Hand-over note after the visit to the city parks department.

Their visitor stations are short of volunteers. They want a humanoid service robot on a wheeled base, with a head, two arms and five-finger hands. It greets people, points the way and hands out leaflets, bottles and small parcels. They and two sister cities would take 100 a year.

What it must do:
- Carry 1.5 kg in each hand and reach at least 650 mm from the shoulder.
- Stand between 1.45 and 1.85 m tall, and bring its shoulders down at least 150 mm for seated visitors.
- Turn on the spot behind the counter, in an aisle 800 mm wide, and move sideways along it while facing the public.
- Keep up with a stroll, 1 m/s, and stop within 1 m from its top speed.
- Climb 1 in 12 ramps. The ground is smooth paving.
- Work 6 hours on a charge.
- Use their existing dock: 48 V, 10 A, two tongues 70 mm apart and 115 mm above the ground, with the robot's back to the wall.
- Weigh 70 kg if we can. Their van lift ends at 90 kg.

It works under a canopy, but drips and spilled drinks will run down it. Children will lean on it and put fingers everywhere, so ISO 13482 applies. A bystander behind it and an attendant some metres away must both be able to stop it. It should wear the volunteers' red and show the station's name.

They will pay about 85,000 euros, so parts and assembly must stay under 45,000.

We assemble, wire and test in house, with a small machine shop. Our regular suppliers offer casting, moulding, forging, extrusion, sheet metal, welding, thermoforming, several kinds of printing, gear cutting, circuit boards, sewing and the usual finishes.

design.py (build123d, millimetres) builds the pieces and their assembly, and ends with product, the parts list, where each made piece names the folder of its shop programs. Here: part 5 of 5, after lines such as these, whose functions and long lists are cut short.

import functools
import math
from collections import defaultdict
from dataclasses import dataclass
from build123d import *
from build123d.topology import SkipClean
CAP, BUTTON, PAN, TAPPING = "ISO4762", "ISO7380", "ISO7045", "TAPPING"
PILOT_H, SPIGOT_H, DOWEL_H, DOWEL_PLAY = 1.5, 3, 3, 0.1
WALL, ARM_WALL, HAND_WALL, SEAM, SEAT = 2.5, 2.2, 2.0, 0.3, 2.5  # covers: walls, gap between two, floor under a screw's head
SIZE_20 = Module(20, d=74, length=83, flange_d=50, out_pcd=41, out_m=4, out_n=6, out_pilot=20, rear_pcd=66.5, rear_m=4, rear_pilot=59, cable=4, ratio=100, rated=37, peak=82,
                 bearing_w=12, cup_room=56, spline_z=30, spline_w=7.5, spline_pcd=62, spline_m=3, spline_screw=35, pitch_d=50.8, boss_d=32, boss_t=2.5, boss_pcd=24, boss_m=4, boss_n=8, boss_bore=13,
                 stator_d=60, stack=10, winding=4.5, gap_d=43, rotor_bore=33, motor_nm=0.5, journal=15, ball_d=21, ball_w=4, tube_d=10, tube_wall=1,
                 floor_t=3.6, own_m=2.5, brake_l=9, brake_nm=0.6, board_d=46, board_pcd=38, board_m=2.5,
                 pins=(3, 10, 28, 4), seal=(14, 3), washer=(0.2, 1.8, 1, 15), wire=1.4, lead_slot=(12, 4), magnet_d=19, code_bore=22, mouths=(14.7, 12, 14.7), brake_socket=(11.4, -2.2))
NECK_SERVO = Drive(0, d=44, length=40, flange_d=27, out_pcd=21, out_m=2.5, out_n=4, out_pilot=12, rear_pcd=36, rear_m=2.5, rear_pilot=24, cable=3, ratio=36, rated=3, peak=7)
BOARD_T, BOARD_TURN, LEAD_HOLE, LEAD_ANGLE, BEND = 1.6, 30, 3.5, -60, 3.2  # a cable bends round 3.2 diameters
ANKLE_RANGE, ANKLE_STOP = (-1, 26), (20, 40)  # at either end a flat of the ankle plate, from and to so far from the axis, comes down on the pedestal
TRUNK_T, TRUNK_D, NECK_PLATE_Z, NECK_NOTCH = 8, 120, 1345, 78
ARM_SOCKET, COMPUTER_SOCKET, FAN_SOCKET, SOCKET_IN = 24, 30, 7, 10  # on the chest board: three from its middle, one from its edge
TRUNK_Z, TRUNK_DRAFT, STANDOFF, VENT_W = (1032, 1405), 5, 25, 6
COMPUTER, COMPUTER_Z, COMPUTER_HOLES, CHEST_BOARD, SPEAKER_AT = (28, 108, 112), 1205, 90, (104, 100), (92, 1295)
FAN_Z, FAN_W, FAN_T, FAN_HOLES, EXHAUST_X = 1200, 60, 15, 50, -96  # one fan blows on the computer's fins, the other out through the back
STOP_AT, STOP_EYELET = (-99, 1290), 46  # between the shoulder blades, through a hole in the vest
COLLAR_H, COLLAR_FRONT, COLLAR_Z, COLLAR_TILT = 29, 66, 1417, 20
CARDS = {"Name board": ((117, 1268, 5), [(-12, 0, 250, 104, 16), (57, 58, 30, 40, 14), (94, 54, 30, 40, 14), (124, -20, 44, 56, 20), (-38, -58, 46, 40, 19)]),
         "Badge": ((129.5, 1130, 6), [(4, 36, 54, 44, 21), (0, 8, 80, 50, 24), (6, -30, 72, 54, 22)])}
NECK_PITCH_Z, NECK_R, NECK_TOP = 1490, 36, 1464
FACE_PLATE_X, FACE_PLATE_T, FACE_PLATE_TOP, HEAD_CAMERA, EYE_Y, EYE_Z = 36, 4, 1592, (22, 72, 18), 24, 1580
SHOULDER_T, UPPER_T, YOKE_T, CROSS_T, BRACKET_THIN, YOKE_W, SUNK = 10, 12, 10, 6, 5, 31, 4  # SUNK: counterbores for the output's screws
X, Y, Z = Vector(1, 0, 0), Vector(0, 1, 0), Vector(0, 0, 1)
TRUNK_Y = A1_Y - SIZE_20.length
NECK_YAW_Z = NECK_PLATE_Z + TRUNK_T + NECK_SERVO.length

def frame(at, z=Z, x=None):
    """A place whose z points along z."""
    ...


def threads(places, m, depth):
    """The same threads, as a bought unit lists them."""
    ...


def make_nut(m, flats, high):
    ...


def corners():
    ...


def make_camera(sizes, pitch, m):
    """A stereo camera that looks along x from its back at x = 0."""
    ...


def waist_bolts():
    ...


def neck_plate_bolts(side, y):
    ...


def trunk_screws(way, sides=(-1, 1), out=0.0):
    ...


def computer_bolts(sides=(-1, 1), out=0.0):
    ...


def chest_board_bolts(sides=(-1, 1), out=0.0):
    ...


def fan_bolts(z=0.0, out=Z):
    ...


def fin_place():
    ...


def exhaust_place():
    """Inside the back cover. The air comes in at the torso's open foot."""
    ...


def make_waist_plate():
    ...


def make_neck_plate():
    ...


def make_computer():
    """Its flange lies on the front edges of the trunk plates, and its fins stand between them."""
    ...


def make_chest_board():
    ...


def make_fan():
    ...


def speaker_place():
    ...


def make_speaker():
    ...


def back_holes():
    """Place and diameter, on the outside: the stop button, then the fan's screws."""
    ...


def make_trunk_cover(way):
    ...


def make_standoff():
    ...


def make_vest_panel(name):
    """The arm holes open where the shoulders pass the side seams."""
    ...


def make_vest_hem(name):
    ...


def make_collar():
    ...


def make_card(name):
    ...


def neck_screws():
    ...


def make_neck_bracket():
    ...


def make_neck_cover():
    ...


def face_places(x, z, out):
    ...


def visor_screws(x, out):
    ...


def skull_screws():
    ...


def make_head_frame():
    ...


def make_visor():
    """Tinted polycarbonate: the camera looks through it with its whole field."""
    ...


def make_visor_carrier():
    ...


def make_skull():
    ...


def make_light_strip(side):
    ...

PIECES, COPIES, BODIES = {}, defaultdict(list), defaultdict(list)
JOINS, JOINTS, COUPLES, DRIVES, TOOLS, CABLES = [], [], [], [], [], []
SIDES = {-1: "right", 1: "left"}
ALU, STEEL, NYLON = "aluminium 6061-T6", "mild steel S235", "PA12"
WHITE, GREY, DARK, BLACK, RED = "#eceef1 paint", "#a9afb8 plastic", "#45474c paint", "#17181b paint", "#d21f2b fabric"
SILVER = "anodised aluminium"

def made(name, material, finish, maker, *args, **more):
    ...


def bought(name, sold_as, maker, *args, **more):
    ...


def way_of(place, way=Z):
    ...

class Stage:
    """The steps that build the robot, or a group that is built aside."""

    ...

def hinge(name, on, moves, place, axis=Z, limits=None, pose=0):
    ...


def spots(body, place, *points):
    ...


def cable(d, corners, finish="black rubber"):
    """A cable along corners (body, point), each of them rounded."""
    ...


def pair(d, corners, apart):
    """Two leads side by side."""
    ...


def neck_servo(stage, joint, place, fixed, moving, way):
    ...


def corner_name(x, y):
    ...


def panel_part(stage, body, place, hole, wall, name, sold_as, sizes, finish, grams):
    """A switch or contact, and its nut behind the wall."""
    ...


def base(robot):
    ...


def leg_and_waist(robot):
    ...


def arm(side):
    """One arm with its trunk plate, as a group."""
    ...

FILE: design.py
def trunk_and_head(robot, waist):
    here, trunk = Pos(), Stage("upper body")
    trunk.put(made("Waist plate", ALU, SILVER, make_waist_plate), here, "trunk")
    for side in (-1, 1):
        trunk.take(arm(side), Y * side)
    trunk.screws(CAP, 4, 16, waist_bolts(), "trunk")
    robot.take(trunk, Z)
    robot.bolt_output(SIZE_20, waist, TRUNK_T, "trunk", "Waist plate")

    neck, yaw, nod = Stage("neck"), frame((0, 0, NECK_YAW_Z), -Z, -Y), frame((0, -NECK_SERVO.length / 2, NECK_PITCH_Z), Y, -X)
    neck.put(made("Neck plate", ALU, SILVER, make_neck_plate), here, "trunk")
    neck_servo(neck, "neck yaw", yaw, "trunk", "neck", -Z)
    neck.bolt_rear(NECK_SERVO, yaw, TRUNK_T, "trunk")
    neck.put(made("Neck bracket", ALU, SILVER, make_neck_bracket), here, "neck", Z)
    neck.bolt_output(NECK_SERVO, yaw, BRACKET_THIN, "neck", "Neck bracket")
    neck.cover(made("Neck cover", NYLON, BLACK, make_neck_cover), here, "neck", Z, neck_screws(), 2.5, 6, 140)
    neck_servo(neck, "neck pitch", nod, "neck", "head", -Z)
    neck.bolt_rear(NECK_SERVO, nod, BRACKET_THIN, "neck")
    robot.take(neck, Z)
    for side in (-1, 1):
        robot.screws(CAP, 4, 16, neck_plate_bolts(side, TRUNK_Y), "trunk")
    hinge("neck yaw", "trunk", "neck", yaw, -Z, (-90, 90))
    hinge("neck pitch", "neck", "head", nod, Z, (-10, 25))

    cooled, fan = Stage("computer"), bought("Fan", "ball-bearing fan 60 mm, 24 V 1.7 W", make_fan, material="PBT", finish="black plastic", grams=41)
    cooled.put(bought("Computer", "embedded computer with graphics processor, three CAN ports, single-pair Ethernet, Wi-Fi and audio amplifier, 24 V 40 W", make_computer,
                      material="aluminium", finish="black aluminium", grams=520, threads=threads([fin_place() * p for p in fan_bolts()], 4, 8)), here, "trunk")
    cooled.put(fan, fin_place(), "trunk", Z, 20)
    cooled.screws(CAP, 4, 20, [fin_place() * p for p in fan_bolts(FAN_T)], "trunk")
    robot.take(cooled, X, 60)
    robot.screws(CAP, 3, 8, computer_bolts(out=2), "trunk")
    robot.put(made("Chest board", "FR4", "green", make_chest_board), frame((-TRUNK_D / 2, 0, COMPUTER_Z), -X, -Y), "trunk", Z, 40)
    robot.screws(CAP, 3, 8, chest_board_bolts(out=BOARD_T), "trunk")
    standoff = bought("Standoff", f"hexagon standoff M3 x {STANDOFF}, male and female", make_standoff, material="brass", finish="nickel", grams=5,
                      threads=[{**threads([Pos()], 3, 6)[0], "male": True}, *threads([Pos(0, 0, STANDOFF)], 3, 8)])
    for way in (1, -1):
        robot.step([robot.add(standoff, place, "trunk") for place in trunk_screws(way)], X * way, 10)
    chest = Stage("chest")
    front = chest.put(made("Trunk cover front", "ABS", "white plastic", make_trunk_cover, 1), here, "trunk")
    speaker = bought("Speaker", "flat speaker 40 mm, 4 ohm 3 W", make_speaker, material="steel", finish="black plastic", grams=9)
    JOINS.append([chest.put(speaker, speaker_place(), "trunk", -Z, 30), front, "glue"])
    robot.take(chest, X, 130)
    robot.screws(BUTTON, 3, 8, trunk_screws(1, out=STANDOFF + WALL), "trunk")
    rear = Stage("back")
    rear.put(made("Trunk cover back", "ABS", "white plastic", make_trunk_cover, -1), here, "trunk")
    rear.put(fan, exhaust_place(), "trunk", Z, 20)
    rear.screws(BUTTON, 4, 22, [place for place, _ in back_holes()[1:]], "trunk")
    rear.step([rear.add(bought("Nut M4", "ISO4032 M4", make_nut, 4, 7, 3.2), exhaust_place() * p, "trunk") for p in fan_bolts(FAN_T)], X, 10)
    panel_part(rear, "trunk", *back_holes()[0], WALL, "Stop button", "latching mushroom stop switch, 22 mm, two break contacts, 24 V 3 A", (29.5, 11, 40, 40), "red plastic", 60)
    robot.take(rear, -X, 130)
    robot.screws(BUTTON, 3, 8, trunk_screws(-1, out=STANDOFF + WALL), "trunk")
    # The vest is sewn first and pulled on as one garment, open at the front; it is drawn as stiff panels that turn with the trunk
    panels = {"back": -X, "front right": X, "front left": X}
    back, right, left = [robot.put(made(f"Vest {name}", "fabric", RED, make_vest_panel, name), here, "trunk", way, 170) for name, way in panels.items()]
    for (name, way), panel in zip(panels.items(), (back, right, left)):
        JOINS.append([robot.put(made(f"Vest hem {name}", "fabric", RED, make_vest_hem, name), here, "trunk", way, 170), panel, "sew"])
    fastener = robot.put(bought("Vest zip", "open-end coil zip, 650 long", make_vest_panel, "zip", material="fabric", finish="#a5141f fabric", grams=12), here, "trunk", X, 170)
    JOINS.extend([fastener, panel, "sew"] for panel in (right, left))
    collar = robot.put(made("Collar", "fabric", RED, make_collar), Pos(0, 0, COLLAR_Z) * Rot(0, COLLAR_TILT, 0), "trunk", way_of(Rot(0, -COLLAR_TILT, 0)), 150)
    JOINS.extend([[right, back, "sew"], [left, back, "sew"], [collar, right, "sew"], [collar, left, "sew"]])
    for (name, ((x, z, lean), _)), finish in zip(CARDS.items(), ("#e4e6f0 plastic", "#9dbbd8 plastic")):
        card = robot.put(made(name, "acrylic", finish, make_card, name), Pos(x, 0, z) * Rot(0, -lean, 0) * frame((0, 0, 0), X), "trunk", Z, 20)
        JOINS.append([card, left, "glue"])

    face = Stage("face")
    face.put(made("Head frame", ALU, SILVER, make_head_frame), here, "head")
    face.put(bought("Head camera", "stereo camera with microphone array, USB, 5 V 2 W", make_camera, HEAD_CAMERA, 28, 3, material="aluminium", finish="black aluminium", grams=55,
                    threads=threads([frame((0, y, 0), -X) for y in (-14, 14)], 3, 7)), Pos(FACE_PLATE_X, 0, EYE_Z), "head", X, 30)
    face.screws(CAP, 3, 8, face_places(FACE_PLATE_X - FACE_PLATE_T, EYE_Z, -X), "head")
    robot.take(face, -Y, 70)
    robot.bolt_output(NECK_SERVO, nod, FACE_PLATE_T, "head", "Head frame")
    mask = Stage("visor")
    visor = mask.put(made("Visor", "PC", "#0d0e12 gloss plastic", make_visor), here, "head")
    JOINS.append([mask.put(made("Visor carrier", NYLON, BLACK, make_visor_carrier), here, "head", -X, 120), visor, "glue"])
    robot.take(mask, X, 110)
    robot.screws(TAPPING, 2.9, 13, visor_screws(FACE_PLATE_X - FACE_PLATE_T, -X), "head")
    shell = Stage("skull")
    skull = shell.put(made("Head shell", NYLON, "#26272b paint", make_skull), here, "head")
    for side in (-1, 1):  # both are cut from the same straight, pliable strip, and drawn as they lie
        piece = bought(f"Light strip {SIDES[side]}", f"side-glow LED light guide, 5 V 0.5 W, {SIDES[side]}", make_light_strip, side, material="PC", finish="white plastic", grams=2)
        JOINS.append([shell.put(piece, here, "head", Y * side, 40), skull, "glue"])
    robot.take(shell, -X)
    robot.steps[-1] = {"put": robot.steps[-1]["put"], "path": [[-8, 0, -5.5], [-12, 0, 5.5], [-140, 0, 0]]}  # the crown's tongue dips under the visor
    robot.screws(BUTTON, 3, 6, [p * Pos(0, 0, SEAT) for p in skull_screws()], "head")
    trunk_cables()

def trunk_cables():
    at, x, low, top = lambda body, *points: spots(body, Pos(), *points), -TRUNK_D / 2 - BOARD_T - 1.4, COMPUTER_Z - CHEST_BOARD[1] / 2, COMPUTER_Z + CHEST_BOARD[1] / 2
    lid, under, cheek = COMPUTER_Z + COMPUTER[2] / 2, NECK_YAW_Z - NECK_SERVO.length, NECK_SERVO.length / 2
    ports = TRUNK_D / 2 - 6
    cable(4, at("trunk", (x - 1, COMPUTER_SOCKET, low + 8), (x - 1, COMPUTER_SOCKET, low - 22), (ports, 24, low - 26), (ports, 24, COMPUTER_Z - COMPUTER[2] / 2)))
    inner, outer = fin_place().position.X - FAN_T / 2, EXHAUST_X + FAN_T / 2
    pair(1.2, at("trunk", (x, 44, COMPUTER_Z + FAN_SOCKET), (x, 60, COMPUTER_Z + FAN_SOCKET), (inner, 60, COMPUTER_Z), (inner, FAN_W / 2, COMPUTER_Z)), Z)
    pair(1.2, at("trunk", (x, 44, COMPUTER_Z - FAN_SOCKET), (x, 56, COMPUTER_Z - FAN_SOCKET), (outer, 50, FAN_Z), (outer, FAN_W / 2, FAN_Z)), Z)
    cable(3, at("trunk", (x - 0.5, -44, COMPUTER_Z), (x - 0.5, -62, COMPUTER_Z), (x - 5, -62, top + 10), (x - 5, -36, top + 18), (-44, -34, STOP_AT[1]), (-44, 0, STOP_AT[1]), (STOP_AT[0] - WALL + 40, 0, STOP_AT[1])))
    cable(2, at("trunk", (x, 0, top - 8), (x, 0, top + 12), (-8, 0, top + 20), (-8, 0, under - PILOT_H)))
    pair(1.2, at("trunk", (ports, 20, lid), (ports, 20, lid + 16)) + spots("trunk", speaker_place(), (0, 0, -16), (0, 0, -5.5)), Y)
    gap = NECK_PITCH_Z - NECK_SERVO.d / 2 - 5
    cable(1.8, at("trunk", (2, 10.5, under - PILOT_H), (2, 10.5, under - 16), (1.4, -1, under - 16)) + at("neck", (1.4, 0, gap - 12), (1.4, 10, gap - 2), (1.4, 10, gap + 5)))
    cable(2.4, at("trunk", (ports, 0, lid), (ports, 0, lid + 30), (-1.4, 0, lid + 44)) + at("neck", (-1.4, 0, gap), (-1.4, cheek + 5, gap), (0, cheek + 5, NECK_PITCH_Z + 1))
          + at("head", (0, -cheek - 10, NECK_PITCH_Z - 1), (14, -cheek - 14, EYE_Z - 20), (FACE_PLATE_X - 8, -30, EYE_Z), (FACE_PLATE_X, -30, EYE_Z)))
    for side in (-1, 1):
        pair(0.8, at("head", (FACE_PLATE_X + 8, side * HEAD_CAMERA[1] / 2, EYE_Z), (FACE_PLATE_X + 8, side * 48, EYE_Z), (14, side * 60, EYE_Z), (12, side * 75, EYE_Z)), Z)


def fingers(side, bend):
    return {f"{side} {finger}": bend for finger in ("index", "middle", "ring", "little")}


def steering(turn):
    return {f"{corner_name(x, y)} steer": turn * math.copysign(1, x) for x, y in corners()}


SHOW = [{"move": {"roll": 400, "neck yaw": -25, "right shoulder pitch": 25, "right shoulder roll": 15, "right forearm twist": 25, **fingers("right", -30)}, "seconds": 1.6},
        {"move": {"right arm twist": 30, "right wrist yaw": -30, "right thumb swing": -30, **steering(35)}, "seconds": 0.6},
        {"move": {"right arm twist": -15, "right wrist yaw": 25, **steering(0)}, "seconds": 0.6},
        {"move": {"waist": 25, "neck yaw": 35, "left shoulder pitch": 50, "left shoulder roll": 30, "left arm twist": 20, "left elbow": -55, "left forearm twist": -70, "left wrist yaw": -12,
                  "left wrist pitch": -25, **fingers("left", 45), "left index": -35, "left thumb": -15}, "seconds": 1.3},
        {"move": {"waist": 0, "neck yaw": 0, "neck pitch": 10, "ankle": 21, "knee": 45, "hip": 28, "right shoulder pitch": 15, "right shoulder roll": -5, "right arm twist": 0, "right elbow": -68,
                  "right forearm twist": -45, "right wrist yaw": 0, "right wrist pitch": 15, **fingers("right", 15), "right thumb swing": 10, "right thumb": 15}, "seconds": 1.4},
        {"move": {joint: 0 for joint in ("ankle", "knee", "hip", "neck pitch", "left shoulder pitch", "left shoulder roll", "left arm twist", "left elbow", "left forearm twist",
                                         "right shoulder pitch", "right elbow", "right forearm twist")}, "seconds": 3.5}]


@functools.cache
def shape(piece):
    maker, args, _ = PIECES[piece]
    return maker(*args)


def copies(piece):
    return [place * shape(piece) for place in COPIES[piece]]


def build():
    robot = Stage()
    BODIES["base"] = []
    wheels = base(robot)
    waist = leg_and_waist(robot)
    trunk_and_head(robot, waist)
    return robot.steps, wheels


if __name__ == "__main__":
    order, wheels = build()
    assembly = Compound(children=[
        *copies("Chassis plate"),  # Chassis plate
        *copies("Battery lead grommet"),  # Battery lead grommet
        *copies("Pedestal"),  # Pedestal
        *copies("Output bearing ring 32"),  # Output bearing ring 32
        *copies("Output flange 32"),  # Output flange 32
        *copies("O-ring 88x1"),  # O-ring 88x1
        *copies("Flexspline 32"),  # Flexspline 32
        *copies("Clamp ring 32"),  # Clamp ring 32
        *copies("Cap screw M6x16"),  # Cap screw M6x16
        *copies("Gear housing 32"),  # Gear housing 32
        *copies("Circular spline 32"),  # Circular spline 32
        *copies("Motor housing 32"),  # Motor housing 32
        *copies("Dowel 6x18"),  # Dowel 6x18
        *copies("Dowel 6x35"),  # Dowel 6x35
        *copies("Stator 32"),  # Stator 32
        *copies("Rotor shaft 32"),  # Rotor shaft 32
        *copies("Tube bush 18"),  # Tube bush 18
        *copies("Rotor 32"),  # Rotor 32
        *copies("Bearing 25x37 outer ring"),  # Bearing 25x37 outer ring
        *copies("Bearing 25x37 inner ring"),  # Bearing 25x37 inner ring
        *copies("Wave washer 37"),  # Wave washer 37
        *copies("Rear housing 32"),  # Rear housing 32
        *copies("Lead grommet 32"),  # Lead grommet 32
        *copies("Cap screw M4x22"),  # Cap screw M4x22
        *copies("Wave generator 32"),  # Wave generator 32
        *copies("Lip seal 18"),  # Lip seal 18
        *copies("Cap screw M5x50"),  # Cap screw M5x50
        *copies("Brake body 32"),  # Brake body 32
        *copies("Brake disc 32"),  # Brake disc 32
        *copies("Brake hub 32"),  # Brake hub 32
        *copies("Cap screw M3x14"),  # Cap screw M3x14
        *copies("Shaft nut 24"),  # Shaft nut 24
        *copies("Code wheel 18"),  # Code wheel 18
        *copies("Cable tube 32"),  # Cable tube 32
        *copies("Output magnet 18"),  # Output magnet 18
        *copies("Driver board 32"),  # Driver board 32
        *copies("Cap screw M3x6"),  # Cap screw M3x6
        *copies("Button screw M6x50"),  # Button screw M6x50
        *copies("Ankle cap"),  # Ankle cap
        *copies("O-ring 84x3"),  # O-ring 84x3
        *copies("Cap grommet"),  # Cap grommet
        *copies("Button screw M4x10"),  # Button screw M4x10
        *copies("Ankle plate"),  # Ankle plate
        *copies("Button screw M6x30"),  # Button screw M6x30
        *copies("Cable guide 32"),  # Cable guide 32
        *copies("Shank core"),  # Shank core
        *copies("Nut plate"),  # Nut plate
        *copies("Dowel 10x24"),  # Dowel 10x24
        *copies("Cap screw M8x35"),  # Cap screw M8x35
        *copies("Foot cover right"),  # Foot cover right
        *copies("Button screw M3x6"),  # Button screw M3x6
        *copies("Foot cover left"),  # Foot cover left
        *copies("Cap screw M6x20"),  # Cap screw M6x20
        *copies("Deck post"),  # Deck post
        *copies("Cap screw M4x12"),  # Cap screw M4x12
        *copies("Steering servo case"),  # Steering servo case
        *copies("Steering servo output"),  # Steering servo output
        *copies("Wheel fork"),  # Wheel fork
        *copies("Button screw M4x12"),  # Button screw M4x12
        *copies("Hub motor axle"),  # Hub motor axle
        *copies("Hub motor wheel"),  # Hub motor wheel
        *copies("Axle lock nut"),  # Axle lock nut
        *copies("Floor plate"),  # Floor plate
        *copies("Bumper rail"),  # Bumper rail
        *copies("Bumper"),  # Bumper
        *copies("Battery"),  # Battery
        *copies("Battery strap"),  # Battery strap
        *copies("Foam strip"),  # Foam strip
        *copies("Cap screw M4x6"),  # Cap screw M4x6
        *copies("Chassis post"),  # Chassis post
        *copies("Battery stop"),  # Battery stop
        *copies("Button screw M6x16"),  # Button screw M6x16
        *copies("Cap screw M6x25"),  # Cap screw M6x25
        *copies("Wheel driver"),  # Wheel driver
        *copies("Cap screw M4x8"),  # Cap screw M4x8
        *copies("Base controller"),  # Base controller
        *copies("Power unit"),  # Power unit
        *copies("Safety relay"),  # Safety relay
        *copies("Brake resistor"),  # Brake resistor
        *copies("Radio stop receiver"),  # Radio stop receiver
        *copies("Lidar bracket"),  # Lidar bracket
        *copies("Lidar body"),  # Lidar body
        *copies("Lidar dome"),  # Lidar dome
        *copies("Button screw M3x8"),  # Button screw M3x8
        *copies("Camera bracket"),  # Camera bracket
        *copies("Depth camera"),  # Depth camera
        *copies("Skirt"),  # Skirt
        *copies("Sensor window"),  # Sensor window
        *copies("Insert"),  # Insert
        *copies("Release button"),  # Release button
        *copies("Panel nut 19"),  # Panel nut 19
        *copies("Power switch"),  # Power switch
        *copies("Charging contact"),  # Charging contact
        *copies("Panel nut 16"),  # Panel nut 16
        *copies("Battery hatch"),  # Battery hatch
        *copies("Deck"),  # Deck
        *copies("Leg well"),  # Leg well
        *copies("Button screw M4x16"),  # Button screw M4x16
        *copies("Knee plate"),  # Knee plate
        *copies("Cap screw M8x25"),  # Cap screw M8x25
        *copies("Button screw M6x40"),  # Button screw M6x40
        *copies("Idler cap"),  # Idler cap
        *copies("Shank cover right"),  # Shank cover right
        *copies("Shank cover left"),  # Shank cover left
        *copies("Thigh plate right"),  # Thigh plate right
        *copies("Button screw M6x20"),  # Button screw M6x20
        *copies("Thigh web"),  # Thigh web
        *copies("Pelvis bracket"),  # Pelvis bracket
        *copies("Output bearing ring 20"),  # Output bearing ring 20
        *copies("Output flange 20"),  # Output flange 20
        *copies("O-ring 54x1"),  # O-ring 54x1
        *copies("Flexspline 20"),  # Flexspline 20
        *copies("Clamp ring 20"),  # Clamp ring 20
        *copies("Cap screw M4x10"),  # Cap screw M4x10
        *copies("Gear housing 20"),  # Gear housing 20
        *copies("Circular spline 20"),  # Circular spline 20
        *copies("Motor housing 20"),  # Motor housing 20
        *copies("Dowel 3x10"),  # Dowel 3x10
        *copies("Dowel 3x28"),  # Dowel 3x28
        *copies("Stator 20"),  # Stator 20
        *copies("Rotor shaft 20"),  # Rotor shaft 20
        *copies("Tube bush 10"),  # Tube bush 10
        *copies("Rotor 20"),  # Rotor 20
        *copies("Bearing 15x21 outer ring"),  # Bearing 15x21 outer ring
        *copies("Bearing 15x21 inner ring"),  # Bearing 15x21 inner ring
        *copies("Wave washer 21"),  # Wave washer 21
        *copies("Rear housing 20"),  # Rear housing 20
        *copies("Lead grommet 20"),  # Lead grommet 20
        *copies("Cap screw M2.5x20"),  # Cap screw M2.5x20
        *copies("Wave generator 20"),  # Wave generator 20
        *copies("Lip seal 10"),  # Lip seal 10
        *copies("Cap screw M3x35"),  # Cap screw M3x35
        *copies("Brake body 20"),  # Brake body 20
        *copies("Brake disc 20"),  # Brake disc 20
        *copies("Brake hub 20"),  # Brake hub 20
        *copies("Cap screw M2.5x10"),  # Cap screw M2.5x10
        *copies("Shaft nut 14"),  # Shaft nut 14
        *copies("Code wheel 10"),  # Code wheel 10
        *copies("Cable tube 20"),  # Cable tube 20
        *copies("Output magnet 10"),  # Output magnet 10
        *copies("Joint driver"),  # Joint driver
        *copies("Cap screw M2.5x6"),  # Cap screw M2.5x6
        *copies("Button screw M4x35"),  # Button screw M4x35
        *copies("Pelvis cover front"),  # Pelvis cover front
        *copies("Pelvis cover back"),  # Pelvis cover back
        *copies("Thigh plate left"),  # Thigh plate left
        *copies("Thigh cover front"),  # Thigh cover front
        *copies("Thigh cover back"),  # Thigh cover back
        *copies("Thigh lid"),  # Thigh lid
        *copies("Waist plate"),  # Waist plate
        *copies("Output bearing ring 17"),  # Output bearing ring 17
        *copies("Output flange 17"),  # Output flange 17
        *copies("O-ring 46x1"),  # O-ring 46x1
        *copies("Flexspline 17"),  # Flexspline 17
        *copies("Clamp ring 17"),  # Clamp ring 17
        *copies("Gear housing 17"),  # Gear housing 17
        *copies("Circular spline 17"),  # Circular spline 17
        *copies("Motor housing 17"),  # Motor housing 17
        *copies("Dowel 3x26"),  # Dowel 3x26
        *copies("Stator 17"),  # Stator 17
        *copies("Rotor shaft 17"),  # Rotor shaft 17
        *copies("Rotor 17"),  # Rotor 17
        *copies("Rear housing 17"),  # Rear housing 17
        *copies("Lead grommet 17"),  # Lead grommet 17
        *copies("Cap screw M2.5x18"),  # Cap screw M2.5x18
        *copies("Wave generator 17"),  # Wave generator 17
        *copies("Brake body 17"),  # Brake body 17
        *copies("Brake disc 17"),  # Brake disc 17
        *copies("Brake hub 17"),  # Brake hub 17
        *copies("Cable tube 17"),  # Cable tube 17
        *copies("Output bearing ring 11"),  # Output bearing ring 11
        *copies("Output flange 11"),  # Output flange 11
        *copies("O-ring 29.5x0.5"),  # O-ring 29.5x0.5
        *copies("Flexspline 11"),  # Flexspline 11
        *copies("Clamp ring 11"),  # Clamp ring 11
        *copies("Cap screw M2x8"),  # Cap screw M2x8
        *copies("Gear housing 11"),  # Gear housing 11
        *copies("Circular spline 11"),  # Circular spline 11
        *copies("Motor housing 11"),  # Motor housing 11
        *copies("Dowel 2x8"),  # Dowel 2x8
        *copies("Dowel 2x12"),  # Dowel 2x12
        *copies("Stator 11"),  # Stator 11
        *copies("Rotor shaft 11"),  # Rotor shaft 11
        *copies("Tube bush 7"),  # Tube bush 7
        *copies("Rotor 11"),  # Rotor 11
        *copies("Bearing 10x15 outer ring"),  # Bearing 10x15 outer ring
        *copies("Bearing 10x15 inner ring"),  # Bearing 10x15 inner ring
        *copies("Wave washer 15"),  # Wave washer 15
        *copies("Rear housing 11"),  # Rear housing 11
        *copies("Lead grommet 11"),  # Lead grommet 11
        *copies("Cap screw M2x6"),  # Cap screw M2x6
        *copies("Wave generator 11"),  # Wave generator 11
        *copies("Lip seal 7"),  # Lip seal 7
        *copies("Cap screw M2.5x25"),  # Cap screw M2.5x25
        *copies("Shaft nut 10"),  # Shaft nut 10
        *copies("Code wheel 7"),  # Code wheel 7
        *copies("Cable tube 11"),  # Cable tube 11
        *copies("Output magnet 7"),  # Output magnet 7
        *copies("Board spacer"),  # Board spacer
        *copies("Driver board 11"),  # Driver board 11
        *copies("Forearm yoke"),  # Forearm yoke
        *copies("Button screw M2.5x20"),  # Button screw M2.5x20
        *copies("Cap screw M3x12"),  # Cap screw M3x12
        *copies("Cable guide 17"),  # Cable guide 17
        *copies("Elbow cover front right"),  # Elbow cover front right
        *copies("Button screw M2.5x8"),  # Button screw M2.5x8
        *copies("Elbow cover back right"),  # Elbow cover back right
        *copies("Tapping screw 2.2x9.5"),  # Tapping screw 2.2x9.5
        *copies("Forearm bracket"),  # Forearm bracket
        *copies("Button screw M2.5x14"),  # Button screw M2.5x14
        *copies("Cable guide 11"),  # Cable guide 11
        *copies("Button screw M2.5x16"),  # Button screw M2.5x16
        *copies("Wrist cross right"),  # Wrist cross right
        *copies("Button screw M2.5x10"),  # Button screw M2.5x10
        *copies("Wrist cover front right"),  # Wrist cover front right
        *copies("Wrist cover back right"),  # Wrist cover back right
        *copies("Tapping screw 2.2x13"),  # Tapping screw 2.2x13
        *copies("Palm frame right"),  # Palm frame right
        *copies("Dowel 2.5x8"),  # Dowel 2.5x8
        *copies("Lead bush 4"),  # Lead bush 4
        *copies("Hand controller"),  # Hand controller
        *copies("Pan screw M2x8"),  # Pan screw M2x8
        *copies("Finger servo case"),  # Finger servo case
        *copies("Finger servo output"),  # Finger servo output
        *copies("Phalanx"),  # Phalanx
        *copies("Knurled pin"),  # Knurled pin
        *copies("Fingertip"),  # Fingertip
        *copies("Finger pad"),  # Finger pad
        *copies("Pan screw M2x3"),  # Pan screw M2x3
        *copies("Palm cover right"),  # Palm cover right
        *copies("Metacarpal"),  # Metacarpal
        *copies("Thumb servo case"),  # Thumb servo case
        *copies("Thumb servo output"),  # Thumb servo output
        *copies("Pan screw M2x6"),  # Pan screw M2x6
        *copies("Thumb tip"),  # Thumb tip
        *copies("Hand bracket"),  # Hand bracket
        *copies("Hand back right"),  # Hand back right
        *copies("Hand heel right"),  # Hand heel right
        *copies("Hand button"),  # Hand button
        *copies("Cuff A"),  # Cuff A
        *copies("Button screw M2.5x6"),  # Button screw M2.5x6
        *copies("Cuff B"),  # Cuff B
        *copies("Forearm cover outer"),  # Forearm cover outer
        *copies("Forearm cover inner"),  # Forearm cover inner
        *copies("Upper arm bracket"),  # Upper arm bracket
        *copies("Button screw M3x35"),  # Button screw M3x35
        *copies("Elbow bracket"),  # Elbow bracket
        *copies("Button screw M3x18"),  # Button screw M3x18
        *copies("Arm cover outer right"),  # Arm cover outer right
        *copies("Arm cover inner right"),  # Arm cover inner right
        *copies("Shoulder cheek back right"),  # Shoulder cheek back right
        *copies("Trunk plate"),  # Trunk plate
        *copies("Shoulder yoke"),  # Shoulder yoke
        *copies("Cable guide 20"),  # Cable guide 20
        *copies("Shoulder cover A"),  # Shoulder cover A
        *copies("Shoulder cover B"),  # Shoulder cover B
        *copies("Cap screw M4x14"),  # Cap screw M4x14
        *copies("Shoulder cheek front right"),  # Shoulder cheek front right
        *copies("Elbow cover front left"),  # Elbow cover front left
        *copies("Elbow cover back left"),  # Elbow cover back left
        *copies("Wrist cross left"),  # Wrist cross left
        *copies("Wrist cover front left"),  # Wrist cover front left
        *copies("Wrist cover back left"),  # Wrist cover back left
        *copies("Palm frame left"),  # Palm frame left
        *copies("Palm cover left"),  # Palm cover left
        *copies("Hand back left"),  # Hand back left
        *copies("Hand heel left"),  # Hand heel left
        *copies("Arm cover outer left"),  # Arm cover outer left
        *copies("Arm cover inner left"),  # Arm cover inner left
        *copies("Shoulder cheek back left"),  # Shoulder cheek back left
        *copies("Shoulder cheek front left"),  # Shoulder cheek front left
        *copies("Cap screw M4x16"),  # Cap screw M4x16
        *copies("Button screw M4x14"),  # Button screw M4x14
        *copies("Neck plate"),  # Neck plate
        *copies("Neck servo case"),  # Neck servo case
        *copies("Neck servo output"),  # Neck servo output
        *copies("Button screw M2.5x12"),  # Button screw M2.5x12
        *copies("Neck bracket"),  # Neck bracket
        *copies("Neck cover"),  # Neck cover
        *copies("Computer"),  # Computer
        *copies("Fan"),  # Fan
        *copies("Cap screw M4x20"),  # Cap screw M4x20
        *copies("Cap screw M3x8"),  # Cap screw M3x8
        *copies("Chest board"),  # Chest board
        *copies("Standoff"),  # Standoff
        *copies("Trunk cover front"),  # Trunk cover front
        *copies("Speaker"),  # Speaker
        *copies("Trunk cover back"),  # Trunk cover back
        *copies("Button screw M4x22"),  # Button screw M4x22
        *copies("Nut M4"),  # Nut M4
        *copies("Stop button"),  # Stop button
        *copies("Panel nut 22"),  # Panel nut 22
        *copies("Vest back"),  # Vest back
        *copies("Vest front right"),  # Vest front right
        *copies("Vest front left"),  # Vest front left
        *copies("Vest hem back"),  # Vest hem back
        *copies("Vest hem front right"),  # Vest hem front right
        *copies("Vest hem front left"),  # Vest hem front left
        *copies("Vest zip"),  # Vest zip
        *copies("Collar"),  # Collar
        *copies("Name board"),  # Name board
        *copies("Badge"),  # Badge
        *copies("Head frame"),  # Head frame
        *copies("Head camera"),  # Head camera
        *copies("Visor"),  # Visor
        *copies("Visor carrier"),  # Visor carrier
        *copies("Tapping screw 2.9x13"),  # Tapping screw 2.9x13
        *copies("Head shell"),  # Head shell
        *copies("Light strip right"),  # Light strip right
        *copies("Light strip left"),  # Light strip left
    ])

    product = {
        "name": "Wheeled humanoid service robot",
        "yearly": 100,
        "pieces": {name: entry for name, (_, _, entry) in PIECES.items()},
        "bodies": dict(BODIES),
        "joins": JOINS,
        # Each range is the joint's own. The base controller also keeps the centre of mass, with the payload, 80 inside the wheels, so not all ends can be reached at once
        "joints": JOINTS,
        "stops": [{"joint": "ankle", "at": end, "between": ["Ankle plate-1", "Pedestal-1"]} for end in ANKLE_RANGE],
        "couples": COUPLES,
        "drives": DRIVES,
        "tools": TOOLS,
        # Supply rails
        #   48 V, 15 A (35 A for a few seconds): battery with its own protection and fuse, then two contactors in the power unit, with resettable electronic fuses of 20 A for
        #     the body's bus and 15 A for the wheels. Behind the contactors a chopper holds the rails under 57 V, into the brake resistor. The power switch wakes the power unit;
        #     the battery's plug, behind the hatch, isolates it. The two contacts are dead until docked, and charge the battery at 10 A.
        #   24 V 10 A and 12 V 5 A: converters in the power unit, ahead of the contactors: base controller, safety relay, radio stop receiver, both lidars, and the standby wire
        #     (limited to 3 A) that feeds the computer and both fans.
        #   Rescue, 48 V limited to 5 A. It carries 2.8 A: 18 joint drivers 0.4, both arms' brakes 0.85, the wheels' brakes 0.5, the other idle drives 0.3, opening the hands 0.75.
        # Stopping
        #   The stop button on the back, the attendant's radio stop and the bumper open the safety relay. The body's drives ramp down, and after 0.5 s their contactor drops: the brakes
        #     of leg, waist, shoulders and elbows close, and wrists and neck sink against their gears.
        #   The wheels start and stop at 1 m/s2 at most, also at such a stop: from 1.2 m/s in 1.2 s and 0.73 m. Their contactor drops after 1.5 s. With both hands loaded and held out,
        #     wheels would lift at 2.2 m/s2 upright and at 1.4 in the worst pose allowed. If the supply fails, the parking brakes give 1.8 m/s2.
        #   On slopes above 1 in 50, which its inertial sensor reads, the base controller halts, straightens the leg and locks it.
        #   Over 0.3 m/s it drives only forward or back, with leg and waist straight. At 0.3 m/s it has too little energy to fall over in any pose allowed, even if the wheels lock.
        #   The base keeps a speed from which it halts 0.3 m short of all that the lidars and the camera see, so toes stay out from under the skirt. Only at the dock and when turning in the aisle
        #     does it go nearer, at 0.08 m/s: then it stops in 5 mm, of the bumper's 7 of overtravel.
        #   Past 60 degrees an elbow closes at 30 degrees a second, and backs off at 4.5 N m over its load, which the two encoders read as the gear's wind-up: 135 N in the crook at most.
        #   After a stop the release button switches on the rescue supply for a minute, and the hands open. The joints' and wheels' bridges stay off, and brakes lift only while a button is held:
        #     a hand's button for that arm, the release button or the radio's release key for the wheels.
        # Drives and inputs
        #   Hub motors, their encoders and brakes: wheel driver, one 4 mm cable each through the hollow steering servo. Steering servos: 3 mm cables (0.5 mm2) from its outputs, fused 5 A each.
        #   Ankle, knee, hip: a 6 mm bundle from driver to driver and on to the chest board: 48 V in two 2 mm2 thin-wall cores, the standby wire, and fine pairs for the base controller's
        #     CAN, Ethernet and the stop button. Waist: a 3 mm spur (0.5 mm2) from the hip driver's branch socket, fused 6.3 A.
        #   Arms: each has its own CAN bus from the computer, ended with 120 ohm on the chest board and in the hand, and a time-lag fuse of 6.3 A; the controller shares 6 A among its axes.
        #     4 mm (0.75 mm2) to the elbow, then an in-line fuse of 3.15 A and 2.4 mm (0.25 mm2) to the hand controller. Neck: a third bus, fused 2 A.
        #   Hands: each servo has three leads to the hand controller: 12 V, ground, and a half-duplex line for its command and its position. The six share 5 A. The button has a pair.
        #   In each module the driver reads the motor's code wheel and the output's magnet directly. Three phase leads go to the stator (2.5 mm2 in size 32, 0.75 in 17 and 20, 0.14 in 11), a pair to the brake.
        #     The driver lifts its brake at the full voltage, then pulses it down to half.
        #   Lidars and depth camera: base controller, which maps and steers, and talks to the computer by Ethernet. Head camera, microphones, light strips and speaker: computer.
        # The cables are loose cores in a braided sleeve, which twist inside the cable tubes and are tied down at each driver. Each pair has its own two-pole latching plug, at staggered lengths,
        # so that a finished cable passes the tubes; past the elbow the crimped contacts go into their plugs after threading. The cores through the waist end in ferrules for the chest
        # board's terminals. Sleeves, ties, plugs and the in-line fuse are left out
        "cables": CABLES,
        "rolls": {"along": [1, 0, 0], "wheels": wheels},
        "order": order,
        "show": SHOW,
        "spec": {"grams": 70000, "volts": 48, "run_hours": 6},
    }
